Back from the visit to the rental firm. They hire out low mobile robots that drive under a shelf, lift it off its legs and carry it through a warehouse, and they want 400 a year. Units go to a new site every few months and get hard use, mostly from people who have never seen one before.

**The shelf is fixed.** It is 900 mm square, with corner legs 800 mm clear apart both ways and its underside 340 mm above the floor. Loaded it weighs up to 500 kg. Its centre of gravity is up to 1.2 m high and up to 50 mm off the middle. The legs must come at least 15 mm off the floor within 4 s. In narrow aisles the robot has to turn on the spot under the raised shelf while the shelf keeps its heading, a quarter turn within 4 s.

**The sites.** Dry, dusty concrete, out of level by up to 8 mm over a metre. Printed codes lie on the floor in a grid, and each shelf has one in the middle of its underside. The robot finds its way by both.

**Duty.** At least 1.4 m/s loaded, 1.5 hours of loaded driving on a charge, and charging at a dock without help. One million lifts at full load.

**People.** They walk in the same aisles, so ISO 3691-4 applies. There must be a stop button at each end. An emergency stop or a power cut must not tip the load. Covers get kicked: allow 300 N. A dead robot must roll clear by hand.

**Between hires.** One fitter must reach the battery, fuses and drives without dismantling whatever carries the shelf. The target mass is 150 kg, for the vans' tail lifts.

The designer's answer:

**What the shelf leaves us**

The shelf gives 340 mm of height and 800 mm of width. The inner corners of its legs lie 566 mm from the middle, and the robot must spin inside that. I set the height at 305 mm, the width at 713 mm over the bumpers and the length at 930 mm. The front corner then sweeps a radius of 521 mm.

With 35 mm of air above the deck, a stroke of 60 mm lifts the legs 25 mm.

**Six wheels that must all touch**

Two driven wheels on the spin axis and four casters give a turn on the spot. On a rigid frame, a dip of 8 mm would hang the driven wheels in the air.

Sprung drive wheels are the usual cure. Stopping 672 kg at 0.8 m/s² takes 538 N. At a friction of 0.4 on dusty concrete, that needs 1,340 N on the driven wheels. The empty robot weighs only about 1,690 N, so the casters would barely touch.

I use bogies instead. On each side a rocker carries the driven wheel and the rear caster, and an arm carries the front caster. The arm's fork bears on a roller of the rocker. With pivots 214 mm and casters 320 mm from the axle, the wheels take 1 − 214/320 = 33 % of frame and payload, empty or full. The rocker swings 1.8° each way, which moves the wheel 320 × sin 1.8° = 10 mm against the casters.

The price is a short base in pitch, because the frame stands on the pivots. About 633 kg on a 214 mm arm resists with 1,330 N m. A shelf 50 mm off centre takes 245 N m of that. The rest holds to about 1.7 m/s², and the brakes give an estimated 0.8.

**Wheel drives**

The ramp needs 672 × 0.8 × 0.1 / 2 = 27 N m at each wheel. A 750 W servo of 2.39 N m through a 20:1 wheel reducer gives 45 N m, and 3,000 rpm becomes 1.57 m/s on a 200 mm tyre. The motor's brake has only 1.27 N m. With the reducer's losses, two of them stop the full load at 1.27 × 20 / 0.95 × 2 / 0.1 / 672 = 0.8 m/s², like the ramp. Brakes of the motor's own 2.39 N m would give 1.5. The reducer's own taper roller bearings carry the wheel. Solid rubber is cured onto an aluminium hub, so there is nothing to puncture.

**Lifting half a tonne in 214 mm**

That is the height between floor plate and lift plate. A single central jack would block the view up to the shelf's code. Four screws would fit, but they need a belt round the whole machine, and one jumped tooth tilts the shelf.

I choose one crank, two rock shafts and four levers of 60 mm that swing 30° each way. They push the lift plate up through pairs of links, and four posts guide it. A tie rod keeps the front shaft in step.

Payload and lifted parts weigh 539 × 9.81 = 5.3 kN. At mid stroke the connecting rod carries 5.5 kN, and the 31 mm crank needs 170 N m. A 400 W servo through 200:1 gives 1.27 × 200 × 0.82 = 208 N m. At the top the rod passes 9 mm from the crank's axis, so the brake holds only about 48 N m there. On the way up it must hold up to 175, so the motor's order must still ask for a brake of at least 175 / 200 = 0.9 N m. At 15 rpm, the crank's 150° take 1.7 s plus ramps.

The levers are quenched and tempered 42CrMo4, because their keys press hard, and the crank is of the same steel. The rods are S355 with spherical bearings, which forgive the welded frame.

**Holding the shelf's heading**

The deck sits on a sealed slewing ring with a 260 mm bore, which leaves the middle open for the upward code reader. A 20-tooth pinion drives the ring's 140 teeth behind a 40:1 right-angle reducer, 280:1 in all. That gives 285 N m and 64°/s.

The shelf's inertia is about 500 × (0.9² + 0.9²) / 12 = 68 kg m². A one-second ramp to full speed takes 76 N m, and a quarter turn about 2.4 s. Nothing electric turns with the deck, so there is no slip ring.

**A frame that takes the crank's force**

The frame is an 8 mm floor plate with 6 mm bridges, webs and cheeks, tabbed into slots and welded. Pivots and guide seats are cut after welding, because weld shrinkage would spoil them.

The rod runs 47 mm beside the middle of the plate that carries the lift reducer, and so twists it. A cross rib in front and the rear bridge behind take that twist in their own planes. The worst weld toe is estimated at 110 MPa. For fillets that carry load, the weld class is 90 MPa at two million cycles, which gives 2 × (90/110)³ = 1.1 million lifts.

**Seeing, stopping and being pushed**

A safety scanner looks ahead through an open slot in the nose window, since a pane in its beam would spoil its rating. Its field spans 70° each way. From full speed the ramp takes 1.57² / (2 × 0.8) = 1.54 m.

Safety edges run round nose and tail, with a stop button at each end. All of these act through a safety relay without the controller. One button releases the wheel brakes for pushing. On a dead robot, 24 V at a socket in the tail does the same.

**Power and leads**

A 48 V, 25 Ah lithium iron phosphate pack stands at the rear, with charging contacts below it. Loaded driving draws an estimated 12 A, so 25/12 gives 2.1 hours, or 1.7 at 80 % depth.

Fuses, contactor, relay, four drives and the main board share a rubber-mounted tray at the front. Battery and lift motor leads run along one side in a sheet channel, data along the other. Wheel and turn motor leads have slack for their travel.

**Processes for 400 a year**

- Laser-cut and bent steel suits the frame and brackets, with no tooling of their own.
- The large covers are vacuum-formed ABS with 2.5° of draft, then trimmed. Injection tools of that size are hard to justify for 400 sets.
- Lenses, lamp housings, window and its frame are small and need bosses or exact edges, so they are injection moulded.
- Pins and shafts are turned, and the pinion is hobbed.
- Deck, hubs and skirts are aluminium to save mass.

**Building and opening it**

1. Weld, machine and coat the frame.
2. Pin in the bogies, then fit wheels, rock shafts and wheel motors.
3. Add the lift drive, rods and guide sleeves, then the electrics.
4. Lower the lift plate with its turn drive, pin the links, and bolt on the slewing ring.
5. Fit side covers, top shell and deck, then nose, battery and tail.

Two screws under the chin free the nose, behind which lie fuses and drives. Four free the tail, behind which the battery draws out. The lift mechanism does need the deck off.

**Check against the brief**

- 500 kg: met by calculation, at most about 175 of 208 N m at the crank, a little past mid stroke.
- Under the shelf: met, 305 mm high, with 43 mm free on each side.
- Legs 15 mm up within 4 s: met on level floor, 25 mm in 1.7 s plus ramps. About 17 mm are left where the robot stands 8 mm low, less what tyres and frame give under load, which has to be worked out.
- Spin between the legs: met, 521 against 566 mm. The shelf must sit within about 40 mm of centre.
- Quarter turn: missed so far. The drives can do it in about 2.4 s, but the slower spin that safety edges on the flanks will ask for must still keep it within 4 s.
- Floor 8 mm out: wheel contact met, 10 mm of travel. Corner-to-corner warp of 10 mm puts an estimated 217 MPa into the S235 bridges, only 8 % short of yield. They must become S355, like the side webs, and their welds be worked out for repeated warp.
- Dusty concrete: grip met at a friction of 0.4, with 0.33 × 633 × 9.81 × 0.4 = 820 N against 538. Dust in the electrics is to be tested.
- 1.4 m/s: met, 1.57.
- 1.5 hours: met on the estimated current, to be tested.
- Docking and code reading: provided for, to be tested on site.
- One million lifts: not shown. The 1.1 million estimated at the welds is hardly a tenth over, so the worst fillets must become full-penetration welds, of class 100, which gives 1.5. Welds and dry bushes are to be tested.
- No tipping: met by calculation at full load, to be tested. The 40 mm allowed for the spin plus the load's own 50 put it up to 90 mm off centre. There the full load holds to (1,330 − 441) / (500 × 1.2 + 38) = 1.4 m/s², the 38 being the robot's own share, against 0.8 from the brakes. Brakes that give 1.5 could pitch it in a power cut from about 75 mm. A part-loaded shelf can pitch sooner, because the same brakes stop it harder. One of 150 kg, about the worst case, stops at 538 / 322 = 1.7 m/s², and at 90 mm it holds to (594 − 132) / (150 × 1.2 + 38) = 2.1. It would pitch with brakes of about 1.6 N m, so they are ordered with 1.5 at most. That leaves some 7 % on estimated losses, so the reducers' drag has to be measured first.
- ISO 3691-4: missed so far, and to be assessed. The scanner guards only the way ahead. Flanks in a spin have no scanner, and reversing relies on plain sensors and the safety edge. It needs safety edges along the flanks, which take some of the 43 mm beside the legs. The battery leaves no room for a scanner in the tail, so with a shelf the robot turns round and drives nose first, and the controller lets it reverse only empty, into the dock. The speeds at which the edges stop a spin and a reverse in time have to be worked out, and held by the safety circuit. The depth and wiring of the flanks' edges follow from that. The model below doesn't have this guarding yet, and no robot may be released from it without.
- Stop buttons at both ends: met.
- 300 N kick: the steel cleats hold, at 300 × 49 / (18.8 × 6² / 6) = 130 of 235 MPa. A tall cover post alone would see 300 × 223 / (24 × 6² / 6) = 465, and a tail stay 300 × 86 / (13.4 × 6² / 6) = 321, so both must be stiffened before release. The ABS is to be tested.
- Rolling a dead robot: brakes open, push force to be tested.
- Service access: met, through nose and tail with the deck in place.
- 150 kg: missed. The parts add up to about 172 kg, mainly through slewing ring and bogies. I keep both, because the heading and the wheel contact depend on them. Can the vans' tail lifts take that and the added guarding? If not, over 22 kg must come out before release, from slewing ring and bogies as well as frame and lift plate, and their strength be worked out anew.

design.py (build123d, millimetres) builds the pieces and their assembly, and ends with product, the parts list, where each made piece names the folder of its shop programs. Its other words: bodies: what moves as one, the first standing still; joins: how the copies of a body hold; joints: a tree, each at 0 in the pose drawn; stops: copies that meet at the end of a range; loops: pins that close a linkage; couples: gears, screws, belts and cables; rolls: how it runs on the floor; order: each copy with the way it comes from, and how far; show: about six seconds of the product at work; along: threaded on before the wire is fixed; carries: the load of its use; yearly: how many are made in a year; spec: the ratings, loads, sizes and flows of such a product; drives: what moves each axis; tools: tool points with their payload; harnesses: wires and cables with their ends, holds and runs, cut to length; tolerances: datums, sizes and fits that matter, by piece. Part 1 of 5:

FILE: design.py
"""Shelf-lifting warehouse robot: differential drive, crank lift and turning deck, 500 kg. The nose points to -y."""
import math
from functools import cache

from build123d import *


# ---------------------------------------------------------------- axes
WHEEL_D, WHEEL_W, TRACK = 200, 50, 580
CASTER_X, CASTER_Y, CASTER_D, CASTER_TRAIL = 250, 320, 75, 21
STROKE = 60
DECK_D, DECK_TOP = 640, 305
AXLE_Z = WHEEL_D / 2
SIDES = (1, -1)  # the robot's left (+x), then its right
EDGE_BREAK = 0.4  # on cut edges that a hand meets

# ---------------------------------------------------------------- skin
WIDTH, HEM_Z, CHIN_Z, SHOULDER_Z, EAVE_Z, ROOF_Z = 700, 62, 70, 264, 276, 292
WALL, SEAM, DRAFT = 4, 1, 2.5
NOSE_Y = (470, 458, 423)  # control points of the nose's profile, from hem to shoulder
TAIL_Y = 432
CROWN = (48, 18, 75)  # how far the roof's edge rolls in at nose, side and tail
NOSE_R, NOSE_CORNER_R, TAIL_R, TAIL_CORNER_R = 1000, 138, 1300, 110
FLANK_SWEEP = ((-271, 50), (-146, 167), (15, EAVE_Z))  # the side panel's front edge, seen from the corner
FLANK_END, FLANK_END_R, FLANK_TOP, TAIL_START = 315, 30, EAVE_Z + 0.5, 298
ARCH_W, ARCH_Z, CHIN_X = 190, 69, 103
LENS_CORNERS, LENS_CREST = ((-240, 72), (-20, 72), (-24, 195)), (-140, 150)
HATCH_Y, HATCH_CORNER, HATCH_FOOT = 397, (220, 372), (330, 458)  # the nose panel's seam in plan
WINDOW_W, WINDOW_H, WINDOW_Z, WINDOW_R = 200, 98, 181, 8
BUTTON_PITCH, BUTTON_Z, BUTTON_HOLE = 67, 252, 19.5
STOP_X, STOP_D, STOP_HOLE = 139, 42, 22.5
REAR_STOP = (-258, 215)
ROOF_SCREW_X, POST_Y, POST_SCREW_Z = 296, 245, 256
CLEAT_Y, CLEAT_SCREW_Z = 115, 84
STAY_X, STAY_SCREW_Z, STAY_FEET = 230, (175, 240), (33, 47)

# ---------------------------------------------------------------- lamps and window frame
LAMP_CORNERS, LAMP_CREST = ((-78, 76), (134, 76), (124, 190)), (26, 146)  # mouth of the housing
LAMP_FLOOR, LAMP_WALL, LAMP_FLANGE, LAMP_BOARD_W = 457, 2.5, 12, 465
LAMP_FILLET = LAMP_WALL / 2
LAMP_BOARD = ((-30, 83), (122, 83), (117, 168), (92, 164), (28, 135), (-30, 94))
LAMP_SCREWS, LAMP_PLUG = ((5, 98), (110, 118)), (98, 148)
FRAME_BOSS_X, FRAME_BOSS_Z, FRAME_BOSS_Y = 109, (146, 216), 408
NICHE_W, NICHE_H, NICHE_R, NICHE_FILLET, NICHE_DRAFT = 188, 46, 3, 1.5, 3  # the scanner's niche, at its back wall
BOARD_T = 1.6

# ---------------------------------------------------------------- frame
FLOOR_Z, FLOOR_T, FLOOR_HALF_W, FLOOR_HALF_L = 30, 8, 338, 282
APRON_Y = {-1: 458, 1: 426}  # outside of the bumper rails, front and rear
APRON_BOW = {-1: (976, 14.2, 116), 1: (1294, 11.4, 90)}  # radius and half angle of the bow, and the corner's radius
APRON_FLAT, APRON_END, APRON_RUN_OUT = 6, 82, {-1: 13, 1: 6}  # the ends run to less than a finger from the sills
RAIL_T, RAIL_H, BUMPER_T, BUMPER_Z = 3, 39, 23, (36, 60)  # the safety edges lead the covers over the whole width
FRAME_T, FRAME_BEND_R = 6, 8
TAB_L, TAB_H, TAB_PLAY = 40, 5, 0.2  # every upright plate stands in slots of the floor
BRIDGE_Y, BRIDGE_Z, BRIDGE_W, BRIDGE_L, BRIDGE_TAB_X, TUNNEL_Z, WING_Z = 315, 111, 144, 414, 140, 53, 86
WING_ROOT, WING_ROOT_R, WING_RELIEF_D = 160, 10, 24  # the wings leave the channel in radii, well short of the side webs' welds
CASTER_HOLES, CASTER_WELL_D, CASTER_TOP = (60, 72), 142, 105
WEB_X, WEB_Z, WEB_LIP_X, WEB_LIP_Y, WEB_STEP, WEB_TAB_Y = 222, 200, 155, 168, (198, 130), 190
WEB_Y = BRIDGE_Y - BRIDGE_W / 2
CHEEK_X, HOIST_EYE, HOIST_EYE_D = 296, (163, 60), 18
SIDE_UNIT_Y, SIDE_UNIT_Z, SIDE_UNIT_PITCH = 160, 130, 72
SILL_T, SILL_SCREW_X, SILL_Z, SILL_HALF_L = 2, 328, 60, 315
CLEAT_FEET, POST_FEET = [(SILL_SCREW_X, s * 8) for s in SIDES], [(323, s * 21) for s in SIDES]
BRACKET_T, POST_T = 4, 6  # one diameter of the threads in them

# ---------------------------------------------------------------- wheel drives and bogies
# On each side a rocker carries the drive wheel and the rear caster, and an arm the front caster. The arm's fork bears on a roller
# of the rocker, so the drive wheels take 1 - PIVOT_Y / CASTER_Y of frame and payload, wherever between the pivots that stands.
# The pivots are the frame's base in pitch. Under 500 kg whose centre is 1.2 m up, all casters stay down to 2.1 m/s2, and to 1.5 if it stands
# 75 off centre; the brakes give 0.8, like the drives' stopping ramp.
WHEEL_RATIO = 20
PIVOT_Y, PIVOT_Z, ROCKER_SWING = 214, 62, 1.8  # the wheel moves 10 each way against the casters
ROCKER_X, ROCKER_T, FORK_X, FORK_T = 240, 15, 225, 12
ROLLER_D, ROLLER_W, STUD_D, STUD_L, STUD_THREAD = 22, 12, 10, 23, 12  # cam follower KR22: h7 shank, M10 x 1
ROLLER_REACH, ROLLER_PLAY = 178, 0.1
FORK_SPAN = (ROLLER_REACH - 11, ROLLER_REACH + 16)
FORK_ANGLE = math.degrees(math.acos(ROLLER_REACH / PIVOT_Y))  # arm and rocker swing by equal angles
TUBE_D, BUSH_FLANGE_T, PIVOT_PLAY = 36, 1.5, 0.4
SHIM_T = 2  # picked from 0.5 to 3.5 in steps of 0.1, to suit the gap between web and cheek as welded and coated
PIVOT_GRIP = CHEEK_X - WEB_X + 2 * FRAME_T
KEEPER_X, KEEPER_SCREWS = 6, [(18, s * 13) for s in SIDES]  # axle keeper, as in DIN 15058
SHOE_T, SHOE_ROOT, SHOE_JAW = 12, 209, 15
BUFFER_D, BUFFER_H, BUFFER_X, BUFFER_Y = 20, 15, ROCKER_X + ROCKER_T / 2, -100
STOP_PLATE_T, STOP_PLATE_SCREWS = 12, ((192, -60), (192, 0))
REDUCER_PCD, REDUCER_PILOT, REDUCER_OUT, REDUCER_IN = 112, 90, 62, 16
HUB_D, HUB_PCD, HUB_PILOT, HUB_WEB = 176, 50, 32, 8
DUCT_X, DUCT_W, DUCT_H, DUCT_T, DUCT_Y, DUCT_SCREWS = 254, 52, 30, 1.5, (-105, 150), (-68, -44, -20)

# ---------------------------------------------------------------- lift
LIFT_RATIO = 200
PLATE_T = 20  # levers, crank, seats and bearing blocks
LEVER_L, LEVER_X, ARM_X, LINK_L, LINK_T, LINK_WAIST, LIFT_Y = 60, 112, 10, 135, 6, 20, 130
LEVER_SWING = math.degrees(math.asin(STROKE / 2 / LEVER_L))
LEVER_REACH = LEVER_L * math.cos(math.radians(LEVER_SWING))
SHAFT_D, JOURNAL_D, SHAFT_Z = 30, 25, 116
SHAFT_Y = (-LIFT_Y - LEVER_REACH, LIFT_Y - LEVER_REACH)
BLOCK_X, BLOCK_SCREW, BLOCK_TOE, BLOCK_FOOT = 128, 39, 48, 11
BLOCK_SHIM_T = 1  # packs of 0.2 to 1.8 bring the four bores level with the sleeves' milled seats, within 0.05
BLOCK_Z = FLOOR_Z + BLOCK_SHIM_T
PIN_D, BUSH_D, RUNNING, PRESS, PIN_PRESS = 20, 23, 0.04, 0.04, 0.06
BEARING_PRESS = 0.01  # the GE25 bearings' seats: k7 on the journal, J7 in the block
KEY_W, KEY_H, KEY_L, KEY_SUNK = 8, 7, 28, 4  # DIN 6885 B; KEY_L is the keyway with its round ends
CLIP_T, CLIP_GROOVE_D, CLIP_GROOVE_W = 1.2, 19, 1.3  # DIN 471
SPACER_D, SPACER_BORE, THRUST_BORE, STACK_PLAY = 35, 31, JOURNAL_D + 0.2, 0.1
LINK_GAP = 0.5
LINK_GRIP = PLATE_T + 2 * (LINK_GAP + LINK_T)
CRANK_R, CRANK_Y, CRANK_Z, ROD_L, ROD_T, ROD_X, TIE_X = 31, 211, 168, 133, 12, 30, 48
TIE_PIN_THREAD = 14.5
CRANK_HEAD_D, CRANK_HEAD_T, CRANK_RECESS_D, CRANK_RECESS = 27, 1.8, 28, 2  # the crank pin's head, and its recess
CRANK_D, CRANK_PCD, CRANK_SPIGOT, CRANK_SUNK, LIFT_FLANGE_D = 76, 54, 20, 8.5, 70
MOTOR_WEB_X, MOTOR_WEB_T = -22, 10
RIB_Y, RIB_Z, RIB_CREST, RIB_TAB_X = 143, 68, 200, 180  # the cross rib passes under the rear levers
LEAD_WAYS, LEAD_WAY_D, LEAD_WAY_Z = (-66, 66), 20, 47  # where the floor's harnesses cross it
LIFT_PCD, LIFT_PILOT, LIFT_REDUCER_L = 100, 80, 135
GUIDE_X, GUIDE_L, GUIDE_SPIGOT, SLEEVE_D, SLEEVE_SCREW, PAD_T = 181, 160, 13, 36, 26, 6
SLEEVE_Z = WEB_Z - 0.8  # the sleeves' seats are milled level after welding
SLEEVE_FLOAT = 1.5  # the sleeves are lined up by the posts, then tightened through the lift plate
PLATE_Z, LIFT_PLATE_T, SEAT_SCREW = 244, 10, 19
LOW_PIN_Z = SHAFT_Z - STROKE / 2
SWITCH_X, SWITCH_GAP, FLAG_L = -63, 2, 12  # the switches see the flag pin's long head; the link stays three ranges off
WEB_CREST, HOOD_X, HOOD_Y, HOOD_DROP, HOOD_PITCH = 55, 48, (-66, 56), 105, 30  # the crank's guard, on the motor web

# ---------------------------------------------------------------- turntable
FACING_T, DECK_T, THROAT_T = 3, 8, 2
INNER_RING_D, THROAT_D, THROAT_PCD, THROAT_SCREWS, THROAT_PHASE = 428, 208, 392, 10, 8
DECK_BORE, DECK_PCD, RING_PCD, RING_BORE, RING_H = 350, 380, 290, 260, 40
MODULE, RING_TEETH, PINION_TEETH, BACKLASH, PINION_W, TURN_RATIO = 3, 140, 20, 0.15, 28, 40
PINION_Y = -MODULE * (RING_TEETH + PINION_TEETH) / 2
TURN_BOX, TURN_SCREWS, TURN_PILOT, TURN_INPUT_DROP, PINION_RISE = 80, 64, 50, 48, 14
ZERO_SWITCH, ZERO_TARGET_D = (-60, -180), 18
TURN_LUG, GUARD_T = 44, 2
SKIRT_X, SKIRT_CORNER_Y, SKIRT_Z, SKIRT_GAP = 217, 165, (230, 291), 5
SKIRT_ENDS = {-1: (50, TURN_LUG - PINION_Y), 1: (70, SKIRT_X + 1)}  # half width and distance, front and rear
SKIRT_SCREW_Y, LUG_SCREW_X = (12, 128), 20
RING_DOWEL_PLAY, RING_SLOT_PLAY = 0.05, 2  # the ring's two dowels stand in a hole and a slot of the lift plate
RING_Z, PLATE_BORE = PLATE_Z + LIFT_PLATE_T, RING_BORE - 4
DECK_Z = DECK_TOP - FACING_T - DECK_T

# ---------------------------------------------------------------- electrics
TRAY_T = 4
TRAY_Z = BRIDGE_Z + BUFFER_H + TRAY_T
TRAY_MOUNTS = [(s * 196, y) for y in (-266, -364) for s in SIDES]
GROMMET_AT, GROMMET_D = (20, -312), 40
DRIVE_X, DRIVE_Y, DRIVE_SIZE = (256, -256, -222, 222), -312, (30, 90, 60)  # left wheel, right wheel, lift, turn
FUSE_AT, FUSE_SIZE = (-162, -318), (40, 104, 36)
CONTACTOR_AT, CONTACTOR_SIZE = (-116, -335), (42, 52, 50)
RELAY_AT, RELAY_SIZE = (-73, -324), (38, 90, 50)
BOARD_AT, BOARD_SIZE, BOARD_HOLES, BOARD_RISE = (122, -328), (130, 100), (120, 90), 12
BATTERY_SIZE, BATTERY_Y, BATTERY_Z, BATTERY_PIN_X = (400, 130, 140), 337, BRIDGE_Z + POST_T, 176
LEDGE_Y, LEDGE_Z, LEDGE_W, LEDGE_X = 330, 151, 102, (163, 240)  # the ledges reach over the rear casters
LEDGE_SCREWS = [(BATTERY_PIN_X, s * 30) for s in SIDES]
STRAP_SCREW_Z, STRAP_T, STRAP_W, LUG_W = 168, 3, 30, 20  # the strap is screwed from the sides to a lug on each ledge
FOAM_X, FOAM_L, FOAM_T, FOAM_FITTED = 160, 60, 6, 4.4
RELIEF_AT, RELIEF_Z, RELIEF_SCREWS = (197, -332), 242, (13, 25)  # the post that holds the turn motor's leads
READER_Z, READER_SIZE, IMU_Z, COLUMN_FOOT_Y = (108, 222), (50, 50, 44), 165, -52
# Nose and tail are the service hatches, and come off with the deck and the top shell in place. The nose slides out of its seat under the
# roof props' feet once the two screws under its chin are out; behind the tail, the battery is unplugged at its ends and drawn out rearward.
SCANNER_Y, PROP_SCREWS, PROP_SPACER = -416, ((42, -362), (-42, -362)), (6.4, 12, 6.35)
SCANNER_Z, SCANNER_W, SCANNER_H, SCANNER_GAP = BRIDGE_Z + POST_T, 60, 46, 1
OPTICS_Z, OPTICS_H, OPTICS_R = SCANNER_Z + SCANNER_H, 40, (27, 23)  # the scanner's own optics cover, on top of its case
TONGUE_Y = (380, 432)  # root and tip of the nose bracket's tongue, which carries the scanner
CHIN_T, CHIN_SCREW_X, CHIN_SCREW_Z, CHIN_EAR, CLINCH_HOLE = 3, 10, 65, 5, 5.4
PRECHARGE_X, PRECHARGE_Z, PRECHARGE_PITCH = -112, 83, 70  # on the front bridge
EARTH_AT, EARTH_X, EARTH_Z, TERMINAL_T = (-128, -288), -104, 84, 1  # the tray's bond to the front bridge, whose coat is masked there
DRAG_AT, DRAG_T = (166, -122), 2
RESCUE_X, RESCUE_HOLE = 162, 20
REAR_Z, REAR_SENSOR_X, REAR_SENSOR_HOLE, CHARGE_X, CHARGE_SLOT = 86, (116, 0, -116), 16, 58, (44, 26, 6)


# ================================================================ helpers
def polar(r, degrees, centre=(0, 0)):
    return centre[0] + r * math.cos(math.radians(degrees)), centre[1] + r * math.sin(math.radians(degrees))


def bolt_circle(pcd, count, start=0):
    return [polar(pcd / 2, start + k * 360 / count) for k in range(count)]


def corners(w, h, centre=(0, 0)):
    return [(centre[0] + sx * w / 2, centre[1] + sy * h / 2) for sy in (-1, 1) for sx in SIDES]


def at(origin, z=(0, 0, 1), x=None):
    """The place whose z axis, and x axis if it matters, point as given."""
    return Plane(origin, x_dir=x or ((1, 0, 0) if abs(Vector(z).Z) > 0.99 else Vector(0, 0, 1).cross(Vector(z))), z_dir=z).location


def outline(points):
    """A polygon; a third number rounds that corner."""
    with BuildSketch() as s:
        with BuildLine():
            Polyline([p[:2] for p in points], close=True)
        make_face()
        for x, y, r in (p for p in points if len(p) > 2):
            fillet(s.vertices().sort_by_distance((x, y, 0))[0], r)
    return s.sketch


def grown(sketch, by):
    return Face(sketch.faces()[0].outer_wire().offset_2d(by)) if by else sketch.faces()[0]


def broken(profile):
    """An anticlockwise half section with its square outside corners chamfered."""
    p, points = [Vector(*q) for q in profile], []
    for a, b, c in zip(p[-1:] + p, p, p[1:] + p):
        into, out = (b - a).normalized(), (c - b).normalized()
        points += [b - into * EDGE_BREAK, b + out * EDGE_BREAK] if into.cross(out).Z > 0.9 else [b]
    return [(q.X, q.Y) for q in points]


def bend_radii(line, r):
    return r if isinstance(r, tuple) else (r,) * (len(line) - 2)


def folded(line, t, r):
    """Section of a sheet of thickness t that follows a centre line, with inside bend radius r, or one for each bend."""
    p = [Vector(*q) for q in line]
    ways = [(b - a).normalized() for a, b in zip(p, p[1:])]
    faces = {1: [], -1: []}
    for k, (q, r) in enumerate(zip(p, (0, *bend_radii(line, r), 0))):
        a, b = ways[max(k - 1, 0)], ways[min(k, len(ways) - 1)]
        mitre = Vector(-(a + b).Y, (a + b).X) / (1 + a.dot(b))
        for side, face in faces.items():
            c = q + mitre * (side * t / 2)
            face.append((c.X, c.Y, r if a.cross(b).Z * side > 0 else r + t) if 0 < k < len(ways) else (c.X, c.Y))
    return outline(faces[-1] + faces[1][::-1])


def two_eyes(r0, r1, length):
    """Two circles on the x axis and their tangents."""
    a = math.degrees(math.acos((r0 - r1) / length))
    with BuildSketch() as s:
        with BuildLine():
            ThreePointArc(polar(r0, a), (-r0, 0), polar(r0, -a))
            Line(polar(r0, -a), polar(r1, -a, (length, 0)))
            ThreePointArc(polar(r1, -a, (length, 0)), (length + r1, 0), polar(r1, a, (length, 0)))
            Line(polar(r1, a, (length, 0)), polar(r0, a))
        make_face()
    return s.sketch


def gear(teeth):
    """Involute spur gear of 20 degrees with a tooth on +x."""
    pitch = MODULE * teeth / 2
    base, tip, root = pitch * math.cos(math.radians(20)), pitch + MODULE, pitch - 1.25 * MODULE
    involute = lambda r: math.tan(math.acos(base / r)) - math.acos(base / r)
    half = lambda r: math.degrees((math.pi * MODULE / 2 - BACKLASH) / (2 * pitch) + involute(pitch) - involute(max(r, base)))
    flank = (max(root, base), pitch, tip)
    edges = []
    for a in (k * 360 / teeth for k in range(teeth)):
        for s in (-1, 1):
            edges.append(Edge.make_three_point_arc(*(polar(r, a + s * half(r)) for r in flank)))
            if root < base:
                edges.append(Edge.make_line(polar(root, a + s * half(root)), polar(base, a + s * half(root))))
        edges.append(Edge.make_three_point_arc(polar(tip, a - half(tip)), polar(tip, a), polar(tip, a + half(tip))))
        edges.append(Edge.make_three_point_arc(polar(root, a + half(root)), polar(root, a + 180 / teeth), polar(root, a + 360 / teeth - half(root))))
    return Face(Wire(edges))


# Features of the part that is being built, from z0 to z1 along a plane's normal.
def prism(sketch, z0, z1, plane=Plane.XY, mode=Mode.ADD):
    extrude(plane.offset(z0) * sketch, amount=z1 - z0, dir=plane.z_dir, mode=mode)


def boss(d, z0, z1, points=((0, 0),), plane=Plane.XY, mode=Mode.ADD):
    with BuildSketch(plane.offset(z0)) as s:
        with Locations(*points):
            Circle(d / 2)
    extrude(s.sketch, amount=z1 - z0, dir=plane.z_dir, mode=mode)


def holes(d, z0, z1, points=((0, 0),), plane=Plane.XY):
    boss(d, z0, z1, points, plane, Mode.SUBTRACT)


def pad(w, h, z0, z1, points=((0, 0),), r=1, plane=Plane.XY, mode=Mode.ADD):
    with BuildSketch(plane.offset(z0)) as s:
        with Locations(*points):
            RectangleRounded(w, h, r)
    extrude(s.sketch, amount=z1 - z0, dir=plane.z_dir, mode=mode)


def pocket(w, h, z0, z1, points=((0, 0),), r=1, plane=Plane.XY):
    pad(w, h, z0, z1, points, r, plane, Mode.SUBTRACT)


def turned(profile):
    revolve(Plane.XZ * outline(profile), Axis.Z)


def countersinks(d, z, points=((0, 0),)):
    """90 degree cones, d across at the face z."""
    with Locations(*[(*p, z) for p in points]):
        Cone(0, d / 2, d / 2, align=(Align.CENTER, Align.CENTER, Align.MAX), mode=Mode.SUBTRACT)


def seats(d, t, points=((0, 0),)):
    """H7 bores through a plate, with a lead-in of 0.5 on top."""
    holes(d, 0, t, points)
    countersinks(d + 1, t, points)


def keyway(w, reach, t):
    prism(outline([(0, -w / 2), (reach, -w / 2), (reach, w / 2), (0, w / 2)]), 0, t, mode=Mode.SUBTRACT)


def oblong(x0, x1, y0, y1):
    return outline([(x0, y0), (x1, y0), (x1, y1), (x0, y1)])


def hexagon(flats):
    return outline(bolt_circle(flats / math.cos(math.pi / 6), 6))


PITCH = {3: 0.5, 4: 0.7, 5: 0.8, 6: 1, 8: 1.25, 10: 1.5, 12: 1}  # M12 is the proximity switches' fine thread
TAP_DRILL = {3: 2.5, 4: 3.3, 5: 4.2, 6: 5, 8: 6.8, 10: 8.5, 12: 11}
CLEAR = {3: 3.4, 4: 4.5, 5: 5.5, 6: 6.6, 8: 9, 10: 11}
ALONG_Y = Plane.ZX  # sketch x is z, sketch y is x


# ================================================================ skin
def view(degrees):
    """An upright plane that faces the nose at 0 and the left flank at 90."""
    return Plane((0, 0, 0), x_dir=polar(1, degrees), z_dir=polar(1, degrees - 90))


LAMP_ANGLE, CORNER_ANGLE = 26, 45
FRONT, LAMP_VIEW, CORNER, FLANK, REAR = (view(a) for a in (0, LAMP_ANGLE, CORNER_ANGLE, 90, 180))
FAR = 700
LEAN = math.tan(math.radians(DRAFT))


def reach(z):
    """How far nose, side and tail stand from the centre at height z; above the shoulder they roll in by a quarter ellipse."""
    t = (z - HEM_Z) / (SHOULDER_Z - HEM_Z)
    nose = (1 - t) ** 2 * NOSE_Y[0] + 2 * t * (1 - t) * NOSE_Y[1] + t * t * NOSE_Y[2]
    roll = 1 - math.sqrt(1 - min(max(z - SHOULDER_Z, 0) / (ROOF_Z - SHOULDER_Z), 1) ** 2)
    return [r - c * roll for r, c in zip((nose, WIDTH / 2 - (z - HEM_Z) * LEAN, TAIL_Y - (z - HEM_Z) * LEAN), CROWN)]


def level(z, nose, side, tail, less):
    """One level of the body: bowed ends, round corners and straight flanks."""
    ends = []
    for way, end, big, small in ((-1, nose, NOSE_R - less, NOSE_CORNER_R - less), (1, tail, TAIL_R - less, TAIL_CORNER_R - less)):
        a = math.degrees(math.acos((side - small) / (big - small)))
        centre = polar(big - small, a, (0, end - big))
        ends.append([(x, way * y) for x, y in (*(polar(small, b, centre) for b in (0, a / 2, a)), (0, end))])
    (f0, f1, f2, f3), (r0, r1, r2, r3) = ends
    left, right, arc = lambda p: (*p, z), lambda p: (-p[0], p[1], z), Edge.make_three_point_arc
    return Wire([arc(right(f2), left(f3), left(f2)), arc(left(f2), left(f1), left(f0)), Edge.make_line(left(f0), left(r0)),
                 arc(left(r0), left(r1), left(r2)), arc(left(r2), left(r3), right(r2)), arc(right(r2), right(r1), right(r0)),
                 Edge.make_line(right(r0), right(f0)), arc(right(f0), right(f1), right(f2))])


@cache
def skin(depth=0):
    """The body as one solid, so far under its outside. It runs on below the hem."""
    row = lambda z: [min(reach(z + up)[k] - out for out, up in (polar(depth, a) for a in range(91))) for k in range(3)]
    foot, rise = HEM_Z - 20 - depth, ROOF_Z - depth - SHOULDER_Z
    wall = [level(z, *row(z), depth) for z in (foot + (SHOULDER_Z - foot) * k / 3 for k in range(4))]
    crown = [level(SHOULDER_Z + rise * up, *row(SHOULDER_Z + rise * up), depth + (CROWN[1] - depth) * (1 - out)) for out, up in (polar(1, a) for a in range(0, 91, 15))]
    return Solid.make_loft(wall).fuse(Solid.make_loft(crown))


def on_skin(x, z, way):
    """The place on the nose (way -1) or tail (way 1), with z pointing out of the surface."""
    point, normal = max(skin().find_intersection_points(Axis((x, 0, z), (0, 1, 0))), key=lambda hit: hit[0].Y * way)
    return at(point, normal)


def flank_inside(z):
    return WIDTH / 2 - (z - HEM_Z) * LEAN - WALL * math.hypot(1, LEAN)


def keep_wall(outer=0, inner=WALL):
    add(skin(outer), mode=Mode.INTERSECT)
    add(skin(inner), mode=Mode.SUBTRACT)


def sweep_outline(grow=0):
    """The side panel as seen from the front corner."""
    foot, _, top = FLANK_SWEEP
    with BuildSketch() as s:
        with BuildLine():
            ThreePointArc(*FLANK_SWEEP)
            Polyline(top, (FAR, top[1]), (FAR, foot[1]), foot)
        make_face()
        fillet(s.vertices().sort_by_distance((*top, 0))[0], 90)
    return grown(s.sketch, grow)


def flank_outline(grow=0):
    """The side panel as seen from the side, with the shallow arch over the wheel."""
    arch = [(-ARCH_W / 2 - 8, HEM_Z), (-ARCH_W / 2, ARCH_Z, 8), (ARCH_W / 2, ARCH_Z, 8), (ARCH_W / 2 + 8, HEM_Z)]
    return grown(outline([(-FAR, HEM_Z), *arch, (FLANK_END, HEM_Z), (FLANK_END, FLANK_TOP, FLANK_END_R), (-FAR, FLANK_TOP)]), grow)


def teardrop(points, crest, radii, grow=0):
    with BuildSketch() as s:
        with BuildLine():
            Polyline(*points)
            ThreePointArc(points[2], crest, points[0])
        make_face()
        for p, r in zip(points, radii):
            fillet(s.vertices().sort_by_distance((*p, 0))[0], r)
    return grown(s.sketch, grow)


def lens_outline(grow=0):
    return teardrop(LENS_CORNERS, LENS_CREST, (6, 9, 16), grow)


def lamp_outline(grow=0):
    return teardrop(LAMP_CORNERS, LAMP_CREST, (7, 9, 14), grow)


def hatch_outline(grow=0):
    """The nose panel in plan."""
    (cx, cy), (fx, fy) = HATCH_CORNER, HATCH_FOOT
    with BuildSketch() as s:
        with BuildLine():
            ThreePointArc((cx, -cy), (0, -HATCH_Y), (-cx, -cy))
            Polyline((-cx, -cy), (-fx, -fy), (-fx, -FAR), (fx, -FAR), (fx, -fy), (cx, -cy))
        make_face()
        fillet(s.vertices().sort_by(Axis.Y)[-2:], 30)
    return grown(s.sketch, grow)


def window_outline(grow=0):
    with BuildSketch() as s:
        with Locations((0, WINDOW_Z)):
            RectangleRounded(WINDOW_W + 2 * grow, WINDOW_H + 2 * grow, WINDOW_R + grow)
    return s.sketch.faces()[0]


def skirt_line(way):
    """Centre line of the lift's front (way -1) or rear skirt: x, and the distance from the middle of the robot."""
    x, (end_x, end) = SKIRT_X + GUARD_T / 2, SKIRT_ENDS[way]
    return tuple((s * u, v) for s in (-1, 1) for u, v in ((x, SEAM / 2), (x, SKIRT_CORNER_Y), (end_x, end + GUARD_T / 2))[::-s])


def roof_opening():
    """The roof runs on under the deck, to less than a finger from the skirts."""
    return grown(outline([(x, way * y, 8) for way in SIDES for x, y in skirt_line(way)[1:-1][::-way]]), GUARD_T / 2 + SKIRT_GAP)


@cache
def flank_rooms():
    """What both side panels and their seams take from the white covers."""
    with BuildPart() as p:
        prism(sweep_outline(SEAM), 100, FAR, CORNER)
    return [p.part, p.part.mirror(Plane.YZ)]


def other_hand(piece):
    with BuildPart() as p:
        add(piece)
        mirror(about=Plane.YZ, mode=Mode.REPLACE)
    return p.part


BUTTONS = [on_skin(k * BUTTON_PITCH, BUTTON_Z, -1) for k in (1, 0, -1)]
STOPS = [on_skin(STOP_X, BUTTON_Z - 3, -1), on_skin(*REAR_STOP, 1)]
FLANK_THREADS = (6, 6, 4, 4)
ROOF_SCREWS = corners(2 * ROOF_SCREW_X, 2 * POST_Y)
FLANK_SCREWS = [at((s * reach(z)[1], e * y, z), (s, 0, LEAN))
                for s in SIDES for y, z in ((CLEAT_Y, CLEAT_SCREW_Z), (POST_Y, POST_SCREW_Z)) for e in (-1, 1)]


def stay_place(x):
    """Foot of a tail stay on its ledge; its x axis points square into the tail panel."""
    spot = Plane(on_skin(x, LEDGE_Z, 1))
    out = Vector(spot.z_dir.X, spot.z_dir.Y).normalized()
    return at(spot.origin - out * (WALL + 0.05), x=out)


STAYS = [stay_place(s * STAY_X) for s in SIDES]
TAIL_SCREWS = [on_skin((p * Pos(WALL - (z - LEDGE_Z) * LEAN, 0)).position.X, z, 1) for p in STAYS for z in STAY_SCREW_Z]


# ================================================================ covers
@cache
def make_top_shell():
    with BuildPart() as p:
        pad(2 * FAR, FAR, HEM_Z, DECK_TOP, [(0, -FAR / 2)])
        pad(2 * FAR, 2 * FAR, EAVE_Z + SEAM, DECK_TOP)
        for room in flank_rooms():
            add(room, mode=Mode.SUBTRACT)
        prism(hatch_outline(SEAM), 0, DECK_TOP, mode=Mode.SUBTRACT)
        keep_wall()
        prism(roof_opening(), EAVE_Z, DECK_TOP, mode=Mode.SUBTRACT)
        holes(CLEAR[4], EAVE_Z, DECK_TOP, ROOF_SCREWS)
    return p.part


@cache
def make_nose_panel():
    with BuildPart() as p:
        prism(hatch_outline(), CHIN_Z, DECK_TOP)
        for room in flank_rooms():
            add(room, mode=Mode.SUBTRACT)
        keep_wall()
        prism(window_outline(), 0, FAR, FRONT, Mode.SUBTRACT)
        for place in BUTTONS:
            holes(BUTTON_HOLE, -10, 5, plane=Plane(place))
        holes(STOP_HOLE, -10, 5, plane=Plane(STOPS[0]))  # IEC 60947-5-1, 22 mm
    return p.part


@cache
def make_left_panel():
    with BuildPart() as p:
        prism(flank_outline(), CHIN_X, FAR, FLANK)
        prism(sweep_outline(), -20, FAR, CORNER, Mode.INTERSECT)
        prism(lens_outline(), 0, FAR, CORNER, Mode.SUBTRACT)
        keep_wall()
        for place, size in zip(FLANK_SCREWS, FLANK_THREADS):
            holes(CLEAR[size], -10, 5, plane=Plane(place))
    return p.part


@cache
def make_right_panel():
    return other_hand(make_left_panel())


@cache
def make_tail_panel():
    with BuildPart() as p:
        pad(2 * FAR, FAR, HEM_Z, EAVE_Z, [(0, TAIL_START + FAR / 2)])
        prism(flank_outline(SEAM), -FAR, FAR, FLANK, Mode.SUBTRACT)
        keep_wall()
        pocket(*CHARGE_SLOT[:2], 0, FAR, [(s * CHARGE_X, REAR_Z) for s in SIDES], CHARGE_SLOT[2], REAR)
        holes(REAR_SENSOR_HOLE, 0, FAR, [(x, REAR_Z) for x in REAR_SENSOR_X], REAR)
        holes(RESCUE_HOLE, 0, FAR, [(-RESCUE_X, REAR_Z)], REAR)
        holes(STOP_HOLE, -10, 5, plane=Plane(STOPS[1]))
        for place in TAIL_SCREWS:
            holes(CLEAR[4], -10, 5, plane=Plane(place))
    return p.part


GLAZING_GAP, GLAZING_DRAFT = 0.3, 0.7


def glazing(shape, plane, foot):
    """A pane in the cover's surface; its edge has draft from the deepest place outward."""
    less = lambda h: GLAZING_GAP + h * math.tan(math.radians(GLAZING_DRAFT))
    loft([plane.offset(foot + h) * shape(-less(h)) for h in (0, 120)], ruled=True)
    keep_wall()


@cache
def make_left_lens():
    with BuildPart() as p:
        glazing(lens_outline, CORNER, 410)
    return p.part


@cache
def make_right_lens():
    return other_hand(make_left_lens())


def niche(wall=0):
    """The open room before the scanner's optics, or the outside of its wall, from the scanner's axis out through the skin."""
    back, depth = FRONT.offset(-SCANNER_Y - wall) * Pos(0, OPTICS_Z + OPTICS_H / 2), 50
    with BuildSketch() as s:
        RectangleRounded(NICHE_W, NICHE_H, NICHE_R)
    cup = Solid.make_loft([(back * Pos(0, 0, h) * grown(s.sketch, wall + h * math.tan(math.radians(NICHE_DRAFT)))).outer_wire() for h in (0, depth)], ruled=True)
    return cup.fillet(NICHE_FILLET + wall, cup.faces().sort_by(Axis.Y)[-1].edges())


@cache
def make_window():
    with BuildPart() as p:
        glazing(window_outline, FRONT, 420)
        add(niche(), mode=Mode.SUBTRACT)  # open slot: a safety scanner may have no pane in its beam
    return p.part


def lamp_cup(inside):
    """The lamp housing's dish with 3 degrees of draft and a rounded floor, outside or inside, running out through the skin."""
    low, grow, r = (LAMP_FLOOR + LAMP_WALL, -2, LAMP_FILLET) if inside else (LAMP_FLOOR, LAMP_WALL - 2, LAMP_FILLET + LAMP_WALL)
    cup = Solid.make_loft([(LAMP_VIEW.offset(low + h) * lamp_outline(grow + h * 0.05)).outer_wire() for h in (0, 60)], ruled=True)
    return cup.fillet(r, cup.faces().sort_by(Axis(LAMP_VIEW.location))[0].edges())


def lamp_bosses():
    return [Solid.make_cone(3.4, 3.2, LAMP_BOARD_W - LAMP_FLOOR - 1, Plane(LAMP_VIEW * Pos(*q, LAMP_FLOOR + 1))) for q in LAMP_SCREWS]


def lamp_cores():
    """Pilot holes of the board's screws, and the way for its plug."""
    cones = [(q, 1.15) for q in LAMP_SCREWS] + [(LAMP_PLUG, 8)]
    return [Solid.make_cone(r, r + 0.08, LAMP_BOARD_W - LAMP_FLOOR, Plane(LAMP_VIEW * Pos(*q, LAMP_FLOOR))) for q, r in cones]


@cache
def make_left_lamp_housing():
    with BuildPart() as p:
        prism(lamp_outline(LAMP_FLANGE), 400, FAR, LAMP_VIEW)
        add(skin(WALL + LAMP_WALL), mode=Mode.SUBTRACT)
        add(lamp_cup(False))
        add(skin(WALL), mode=Mode.INTERSECT)
        add(lamp_cup(True), mode=Mode.SUBTRACT)
        wall, flange = lamp_cup(False).shell(), skin(WALL + LAMP_WALL).shell()
        fillet([e for e in p.edges() if max(wall.distance_to(e @ 0.5), flange.distance_to(e @ 0.5)) < 0.01], LAMP_FILLET)  # the flange's front stays flat for the lens
        add(lamp_bosses())
        add(lamp_cores(), mode=Mode.SUBTRACT)
    return p.part


@cache
def make_right_lamp_housing():
    return other_hand(make_left_lamp_housing())


FRAME_BOSSES = [(s * FRAME_BOSS_X, z) for z in FRAME_BOSS_Z for s in SIDES]
FRAME_LAP, FRAME_RIM, FRAME_WALL = 10, (17, 8), 3


def frame_outline():
    with BuildSketch() as s:
        with Locations((0, WINDOW_Z - 2)):
            RectangleRounded(WINDOW_W + 2 * FRAME_RIM[0], WINDOW_H + 2 * FRAME_RIM[1], WINDOW_R)
    return s.sketch


def scanner_way():
    """The scanner slides into the niche from behind and fills this opening; its status lamp shows through the pane below."""
    half = [(SCANNER_W / 2, WINDOW_Z - WINDOW_H / 2 + FRAME_LAP), (SCANNER_W / 2, OPTICS_Z), (OPTICS_R[1], OPTICS_Z + OPTICS_H)]
    shape, back = outline(half + [(-x, z) for x, z in half[::-1]]), -SCANNER_Y - FRAME_WALL
    return Solid.make_loft([(FRONT.offset(back + h) * grown(shape, SCANNER_GAP + h * math.tan(math.radians(NICHE_DRAFT)))).outer_wire() for h in (-1, 50)], ruled=True)


def frame_bosses(cored):
    """Screw bosses of the window frame, or their cores."""
    places = [(Plane(FRONT * Pos(x, z, FRAME_BOSS_Y)), reach(z)[0] - FRAME_BOSS_Y - 15) for x, z in FRAME_BOSSES]
    return [Solid.make_cone(1.75, 1.73 - h / 100, h + 2, p) if cored else Solid.make_cone(4, 4.5, h + 12, p) for p, h in places]


@cache
def make_window_frame():
    """Backs the pane all round its slot. The matt black niche shuts the robot's inside off from the scanner's opening."""
    with BuildPart() as p:
        prism(frame_outline(), 100, FAR, FRONT)
        add(skin(WALL + FRAME_WALL), mode=Mode.SUBTRACT)
        add(frame_bosses(False))
        add(niche(FRAME_WALL))
        add(skin(WALL), mode=Mode.INTERSECT)
        add(niche(), mode=Mode.SUBTRACT)
        wall, plate = niche(FRAME_WALL).shell(), skin(WALL + FRAME_WALL).shell()
        fillet([e for e in p.edges() if max(wall.distance_to(e @ 0.5), plate.distance_to(e @ 0.5)) < 0.01], NICHE_FILLET)
        add(scanner_way(), mode=Mode.SUBTRACT)
        add(frame_bosses(True), mode=Mode.SUBTRACT)
    return p.part


# ================================================================ deck
DECK_BOLTS = bolt_circle(DECK_PCD, 8, THROAT_PHASE + 4.5)
THROAT_BOLTS = bolt_circle(THROAT_PCD, THROAT_SCREWS, THROAT_PHASE)
# Centre line of the spun ring from the camera's hole outward; z = 0 is the top of the deck disc.
THROAT_LINE = ((45, -44), (THROAT_D / 2 - 10, -44), (THROAT_D / 2, -10), (122, -1), (164, -1), (172, 1), (INNER_RING_D / 2, 1))
THROAT_BEND_R = 5


@cache
def make_deck_disc():
    with BuildPart() as p:
        boss(DECK_D, 0, DECK_T)
        holes(DECK_BORE, 0, DECK_T)
        chamfer(p.edges().filter_by(GeomType.CIRCLE), EDGE_BREAK)
        holes(CLEAR[8], 0, DECK_T, DECK_BOLTS)
        countersinks(18, DECK_T, DECK_BOLTS)
        holes(4, 0, DECK_T, THROAT_BOLTS)
        countersinks(5.5, DECK_T, THROAT_BOLTS)
    return p.part


@cache
def make_deck_facing():
    with BuildPart() as p:
        boss(DECK_D - 2, 0, FACING_T)
        holes(INNER_RING_D + 4, 0, FACING_T)
    return p.part


@cache
def make_throat_ring():
    with BuildPart() as p:
        revolve(Plane.XZ * folded(THROAT_LINE, THROAT_T, THROAT_BEND_R), Axis.Z)
        holes(6, 0, THROAT_T, THROAT_BOLTS)
        countersinks(9, THROAT_T, THROAT_BOLTS)
    return p.part


@cache
def make_camera_pane():
    """Keeps dust and fingers from the shelf reader and the linkage."""
    with BuildPart() as p:
        boss(2 * THROAT_LINE[0][0] + 16, 0, 2)
    return p.part


# ================================================================ bent sheet
def apron(way, inset):
    """Corners of a bumper rail's line from the middle to its left end: bow, flat, corner arc and end flat."""
    bow, angle, corner = APRON_BOW[way]
    centre = (0, APRON_Y[way] - bow)
    a = polar(bow - inset, 90 - angle, centre)
    b = polar(APRON_FLAT, -angle, a)
    r = corner - inset
    pivot = polar(-r, 90 - angle, b)
    m, c = (polar(r, 90 - turn, pivot) for turn in ((angle + APRON_END) / 2, APRON_END))
    return [(x, way * y) for x, y in (polar(bow - inset, 90, centre), a, b, m, c, polar(APRON_RUN_OUT[way], -APRON_END, c))]


def apron_edges(way, inset):
    mid, a, b, m, c, d = apron(way, inset)
    edges = [Edge.make_three_point_arc(a, mid, (-a[0], a[1]))]
    for s in SIDES:
        a_, b_, m_, c_, d_ = ((s * x, y) for x, y in (a, b, m, c, d))
        edges += [Edge.make_line(a_, b_), Edge.make_three_point_arc(b_, m_, c_), Edge.make_line(c_, d_)]
    return edges


def apron_band(way, outer, inner):
    """A strip along a rail's line."""
    (x0, y0), (x1, y1) = apron(way, outer)[-1], apron(way, inner)[-1]
    ends = [Edge.make_line((s * x0, y0), (s * x1, y1)) for s in SIDES]
    return Face(Wire(apron_edges(way, outer) + apron_edges(way, inner) + ends))


def along_flank(z):
    return flank_inside(z) - POST_T / 2 - 0.02, z


HALF, THICK_HALF = BRACKET_T / 2, POST_T / 2
FOOT_X, FOOT_Z, CEILING_Z = SILL_SCREW_X - 17, FLOOR_Z + SILL_T + POST_T / 2, ROOF_Z - WALL
PROP_Z, STRAP_Z = BRIDGE_Z + PROP_SPACER[2], BATTERY_Z + BATTERY_SIZE[2] + FOAM_FITTED
PROP_H = CEILING_Z - PROP_Z
LEG = (BRIDGE_W - FRAME_T) / 2
DUCT_Z = WEB_Z + STOP_PLATE_T
LEDGE_WALL_X = (BATTERY_SIZE[0] + POST_T) / 2 + 1
STRAP_X, CHIN_Y = LEDGE_WALL_X + (POST_T + STRAP_T) / 2, APRON_Y[-1] + CHIN_T / 2
COLUMN_Y = -READER_SIZE[1] / 2

# Each bent piece: centre line of its section in x and z, thickness, inside radius. The bends run along y.
SECTIONS = {
    "bridge": (((-LEG, FLOOR_Z - TAB_H), (-LEG, BRIDGE_Z - FRAME_T / 2), (LEG, BRIDGE_Z - FRAME_T / 2), (LEG, FLOOR_Z)), FRAME_T, FRAME_BEND_R),
    "web": (((WEB_X - FRAME_T / 2, FLOOR_Z - TAB_H), (WEB_X - FRAME_T / 2, WEB_Z - FRAME_T / 2), (WEB_LIP_X, WEB_Z - FRAME_T / 2)), FRAME_T, FRAME_BEND_R),
    "sill": (((SILL_SCREW_X - 11, FLOOR_Z + 1), (WIDTH / 2, FLOOR_Z + 1), (WIDTH / 2, SILL_Z)), SILL_T, 2),
    "cleat": (((FOOT_X, FOOT_Z), along_flank(FOOT_Z), along_flank(CLEAT_SCREW_Z + 12)), POST_T, POST_T),
    "post": (((FOOT_X, FOOT_Z - SILL_T), along_flank(FOOT_Z - SILL_T), along_flank(CEILING_Z - POST_T / 2), (ROOF_SCREW_X - 10, CEILING_Z - POST_T / 2)), POST_T, (POST_T, 19)),
    "prop": (((11, HALF), (-13, HALF), (-13, PROP_H - HALF), (-37, PROP_H - HALF)), BRACKET_T, BRACKET_T),
    "relief": (((RELIEF_SCREWS[1] + 7, HALF), (0, HALF), (0, RELIEF_Z + 9 - TRAY_Z)), BRACKET_T, BRACKET_T),
    "stay": (((-STAY_FEET[1] - 8, THICK_HALF), *((-THICK_HALF - h * LEAN, h) for h in (THICK_HALF, STAY_SCREW_Z[1] + 11 - LEDGE_Z))), POST_T, POST_T),
    "ledge": (((LEDGE_X[0], BRIDGE_Z + THICK_HALF), (LEDGE_WALL_X, BRIDGE_Z + THICK_HALF), (LEDGE_WALL_X, LEDGE_Z - THICK_HALF), (LEDGE_X[1], LEDGE_Z - THICK_HALF)), POST_T, POST_T),
    "chin": ((*((y, BRIDGE_Z - CHIN_T / 2) for y in (-SCANNER_Y - 10, TONGUE_Y[1])), (CHIN_Y, CHIN_SCREW_Z + 17), (CHIN_Y, BUMPER_Z[1] + 0.5)), CHIN_T, CHIN_T),
    "nose": (((-PROP_SCREWS[0][1] - 16, BRIDGE_Z + THICK_HALF), *((FRAME_BOSS_Y - THICK_HALF, z) for z in (BRIDGE_Z + THICK_HALF, FRAME_BOSS_Z[1] + 9))), POST_T, FRAME_BEND_R),
    "column": (((COLUMN_FOOT_Y - 14, FLOOR_Z + HALF), (COLUMN_Y - HALF, FLOOR_Z + HALF), (COLUMN_Y - HALF, READER_Z[1] + 22)), BRACKET_T, BRACKET_T),
    "switch": (((SWITCH_X + 32, FLOOR_Z + HALF), (SWITCH_X + HALF, FLOOR_Z + HALF), (SWITCH_X + HALF, LOW_PIN_Z + STROKE + 18)), BRACKET_T, BRACKET_T),
    "channel": (((-DUCT_W / 2, DUCT_H), (-DUCT_W / 2, DUCT_T / 2), (DUCT_W / 2, DUCT_T / 2), (DUCT_W / 2, DUCT_H)), DUCT_T, 1.5),
    "front skirt": (skirt_line(-1), GUARD_T, 4),
    "rear skirt": (skirt_line(1), GUARD_T, 4),
    "hood": (((MOTOR_WEB_X + 0.5, GUARD_T / 2), (HOOD_X, GUARD_T / 2), (HOOD_X, -HOOD_DROP)), GUARD_T, GUARD_T),
    "strap": (tuple((s * x, z) for s in (-1, 1) for x, z in ((STRAP_X, STRAP_SCREW_Z - 10), (STRAP_X, STRAP_Z + STRAP_T / 2))[::-s]), STRAP_T, 3),
}


def bent(name, y0, y1):
    prism(folded(*SECTIONS[name]), -y1, -y0, Plane.XZ)


# ================================================================ frame
CASTERS = corners(2 * CASTER_X, 2 * CASTER_Y)
BLOCKS = [(s * (BLOCK_X + PLATE_T / 2), y) for y in SHAFT_Y for s in SIDES]
BLOCK_BOLTS = [(x, y + e * BLOCK_SCREW) for x, y in BLOCKS for e in SIDES]
SILL_BOLTS, FOOT_BOLTS = ([(s * x, e * y + dy) for s in SIDES for e in (-1, 1) for x, dy in feet] for y, feet in ((CLEAT_Y, CLEAT_FEET), (POST_Y, POST_FEET)))
LEDGE_BOLTS = [(s * x, LEDGE_Y + y) for s in SIDES for x, y in LEDGE_SCREWS]
BRACKET_PITCH = 24
COLUMN_BOLTS = [(s * BRACKET_PITCH / 2, COLUMN_FOOT_Y) for s in SIDES]
SWITCH_BOLTS = [(SWITCH_X + 20, -LIFT_Y + s * BRACKET_PITCH / 2) for s in SIDES]
LOW_BUFFERS = [(s * BUFFER_X, BUFFER_Y) for s in SIDES]
HOOD_BOLTS = [(MOTOR_WEB_X + MOTOR_WEB_T / 2, s * HOOD_PITCH / 2) for s in SIDES]
DOWEL_D = 5


def tab_slots(w, h, points):
    with BuildSketch() as s:
        with Locations(*points):
            Rectangle(w + TAB_PLAY, h + TAB_PLAY)
    extrude(s.sketch, amount=FLOOR_T, mode=Mode.SUBTRACT)


def leave_tabs(y):
    """Cuts an upright plate's lower edge back to the floor, but for a tab at +y and -y."""
    for y0, y1 in ((-FAR, -y - TAB_L / 2), (TAB_L / 2 - y, y - TAB_L / 2), (y + TAB_L / 2, FAR)):
        prism(oblong(y0, y1, 0, FLOOR_Z), -FAR, FAR, Plane.YZ, Mode.SUBTRACT)


@cache
def make_floor():
    with BuildPart() as p:
        (xf, yf), (xr, yr) = apron(-1, 0)[-1], apron(1, 0)[-1]
        flanks = [Edge.make_line((s * xf, yf), (s * xr, yr)) for s in SIDES]
        prism(Face(Wire(apron_edges(-1, 0) + apron_edges(1, 0) + flanks)), 0, FLOOR_T)
        pad(2 * FLOOR_HALF_W, 2 * FLOOR_HALF_L, 0, FLOOR_T, r=2)
        pocket(160, 176, 0, FLOOR_T, [(s * (WEB_X + 82), 0) for s in SIDES], 8)  # wheels
        fillet(p.edges().filter_by(Axis.Z).group_by(lambda e: abs(e.center().X))[-1].sort_by_distance((0, 0, 0))[:4], 4)  # outer corners of their notches
        pocket(90, 64, 0, FLOOR_T, r=8)  # the floor reader looks through here
        pocket(326, 112, 0, FLOOR_T, [(0, s * BRIDGE_Y) for s in SIDES], 12)  # hand holes into the bridges
        pocket(340, 36, 0, FLOOR_T, [(0, -BRIDGE_Y - BRIDGE_W / 2 - 27)], 12)
        pocket(56, 44, 0, FLOOR_T, corners(WEB_X + CHEEK_X, 2 * WEB_TAB_Y - 108), 10)
        for length, y in ((120, sum(SHAFT_Y) / 2), (64, 193)):  # between and behind the bearing blocks
            pocket(96, length, 0, FLOOR_T, [(s * (WEB_X - 72), y) for s in SIDES], 20)
        holes(CASTER_WELL_D, 0, FLOOR_T, CASTERS)
        tab_slots(FRAME_T, TAB_L, corners(2 * WEB_X - FRAME_T, 2 * WEB_TAB_Y) + corners(2 * CHEEK_X + FRAME_T, 2 * WEB_TAB_Y))
        tab_slots(TAB_L, FRAME_T, corners(2 * BRIDGE_TAB_X, 2 * WEB_Y + FRAME_T))
        tab_slots(MOTOR_WEB_T, TAB_L, [(MOTOR_WEB_X + MOTOR_WEB_T / 2, WEB_TAB_Y)])
        tab_slots(TAB_L, FRAME_T, [(s * RIB_TAB_X, RIB_Y + FRAME_T / 2) for s in SIDES])
        chamfer(p.edges().filter_by(Plane.XY), EDGE_BREAK)
        for d, points in ((8, BLOCK_BOLTS), (6, COLUMN_BOLTS + SWITCH_BOLTS + LOW_BUFFERS + SILL_BOLTS + FOOT_BOLTS + [DRAG_AT])):
            holes(d, 0, FLOOR_T, points)
            chamfer(p.edges(Select.LAST).group_by(Axis.Z)[0], EDGE_BREAK)
        holes(DOWEL_D, 0, FLOOR_T, BLOCKS)
    return p.part


def bridge(*lead_ways):
    """A channel across the robot, between two casters; +x is its outer leg. The inner leg runs on to brace the cheeks."""
    bent("bridge", -CHEEK_X - FRAME_T, CHEEK_X + FRAME_T)
    inner = FRAME_T / 2 - LEG
    flat = inner + FRAME_BEND_R
    for s in SIDES:
        prism(outline([(inner, 0), (FAR, 0), (FAR, DECK_TOP), (-FAR, DECK_TOP), (-FAR, WING_Z), (inner, WING_Z)]), *sorted((s * BRIDGE_L / 2, s * FAR)), Plane.XZ, Mode.SUBTRACT)
        prism(outline([(s * WING_ROOT, WING_Z, WING_ROOT_R), (s * FAR, WING_Z), (s * FAR, DECK_TOP), (s * WING_ROOT, DECK_TOP)]), -FAR, flat, Plane.YZ, Mode.SUBTRACT)
    holes(WING_RELIEF_D, BRIDGE_Z - FRAME_T, BRIDGE_Z, [(flat, s * (WING_ROOT + WING_RELIEF_D / 2)) for s in SIDES])
    leave_tabs(BRIDGE_TAB_X)
    pocket(70, 310, BRIDGE_Z - FRAME_T, BRIDGE_Z, r=15)
    for y, w in lead_ways:
        pocket(w, 30, -FAR, 0, [(y, TUNNEL_Z)], 12, Plane.YZ)
    pocket(330, 30, 0, FAR, [(0, TUNNEL_Z)], 12, Plane.YZ)


@cache
def make_front_bridge():
    with BuildPart() as p:
        bridge((0, 180))
        holes(6, BRIDGE_Z - FRAME_T, BRIDGE_Z, [(-y - BRIDGE_Y, x) for x, y in (*TRAY_MOUNTS, *PROP_SCREWS)])
        holes(4, LEG - 4, FAR, [(PRECHARGE_X + s * PRECHARGE_PITCH / 2, PRECHARGE_Z) for s in SIDES], Plane.YZ)
        holes(5, -FAR, 4 - LEG, [(EARTH_X, EARTH_Z)], Plane.YZ)
    return p.part


SENSOR_PITCH, CHARGE_PITCH = 30, 54


@cache
def make_rear_bridge():
    with BuildPart() as p:
        bridge((-50, 72), (60, 30))  # the leg is whole behind the motor web
        holes(6, BRIDGE_Z - FRAME_T, BRIDGE_Z, [(y - BRIDGE_Y, x) for x, y in LEDGE_BOLTS])
        units = [(x, SENSOR_PITCH) for x in (*REAR_SENSOR_X, -RESCUE_X)] + [(s * CHARGE_X, CHARGE_PITCH) for s in SIDES]
        holes(14, LEG - 4, FAR, [(x, REAR_Z) for x, _ in units], Plane.YZ)
        holes(4, LEG - 4, FAR, [(x + s * pitch / 2, REAR_Z) for x, pitch in units for s in SIDES], Plane.YZ)
    return p.part


SLEEVE_SEAT_W = 80
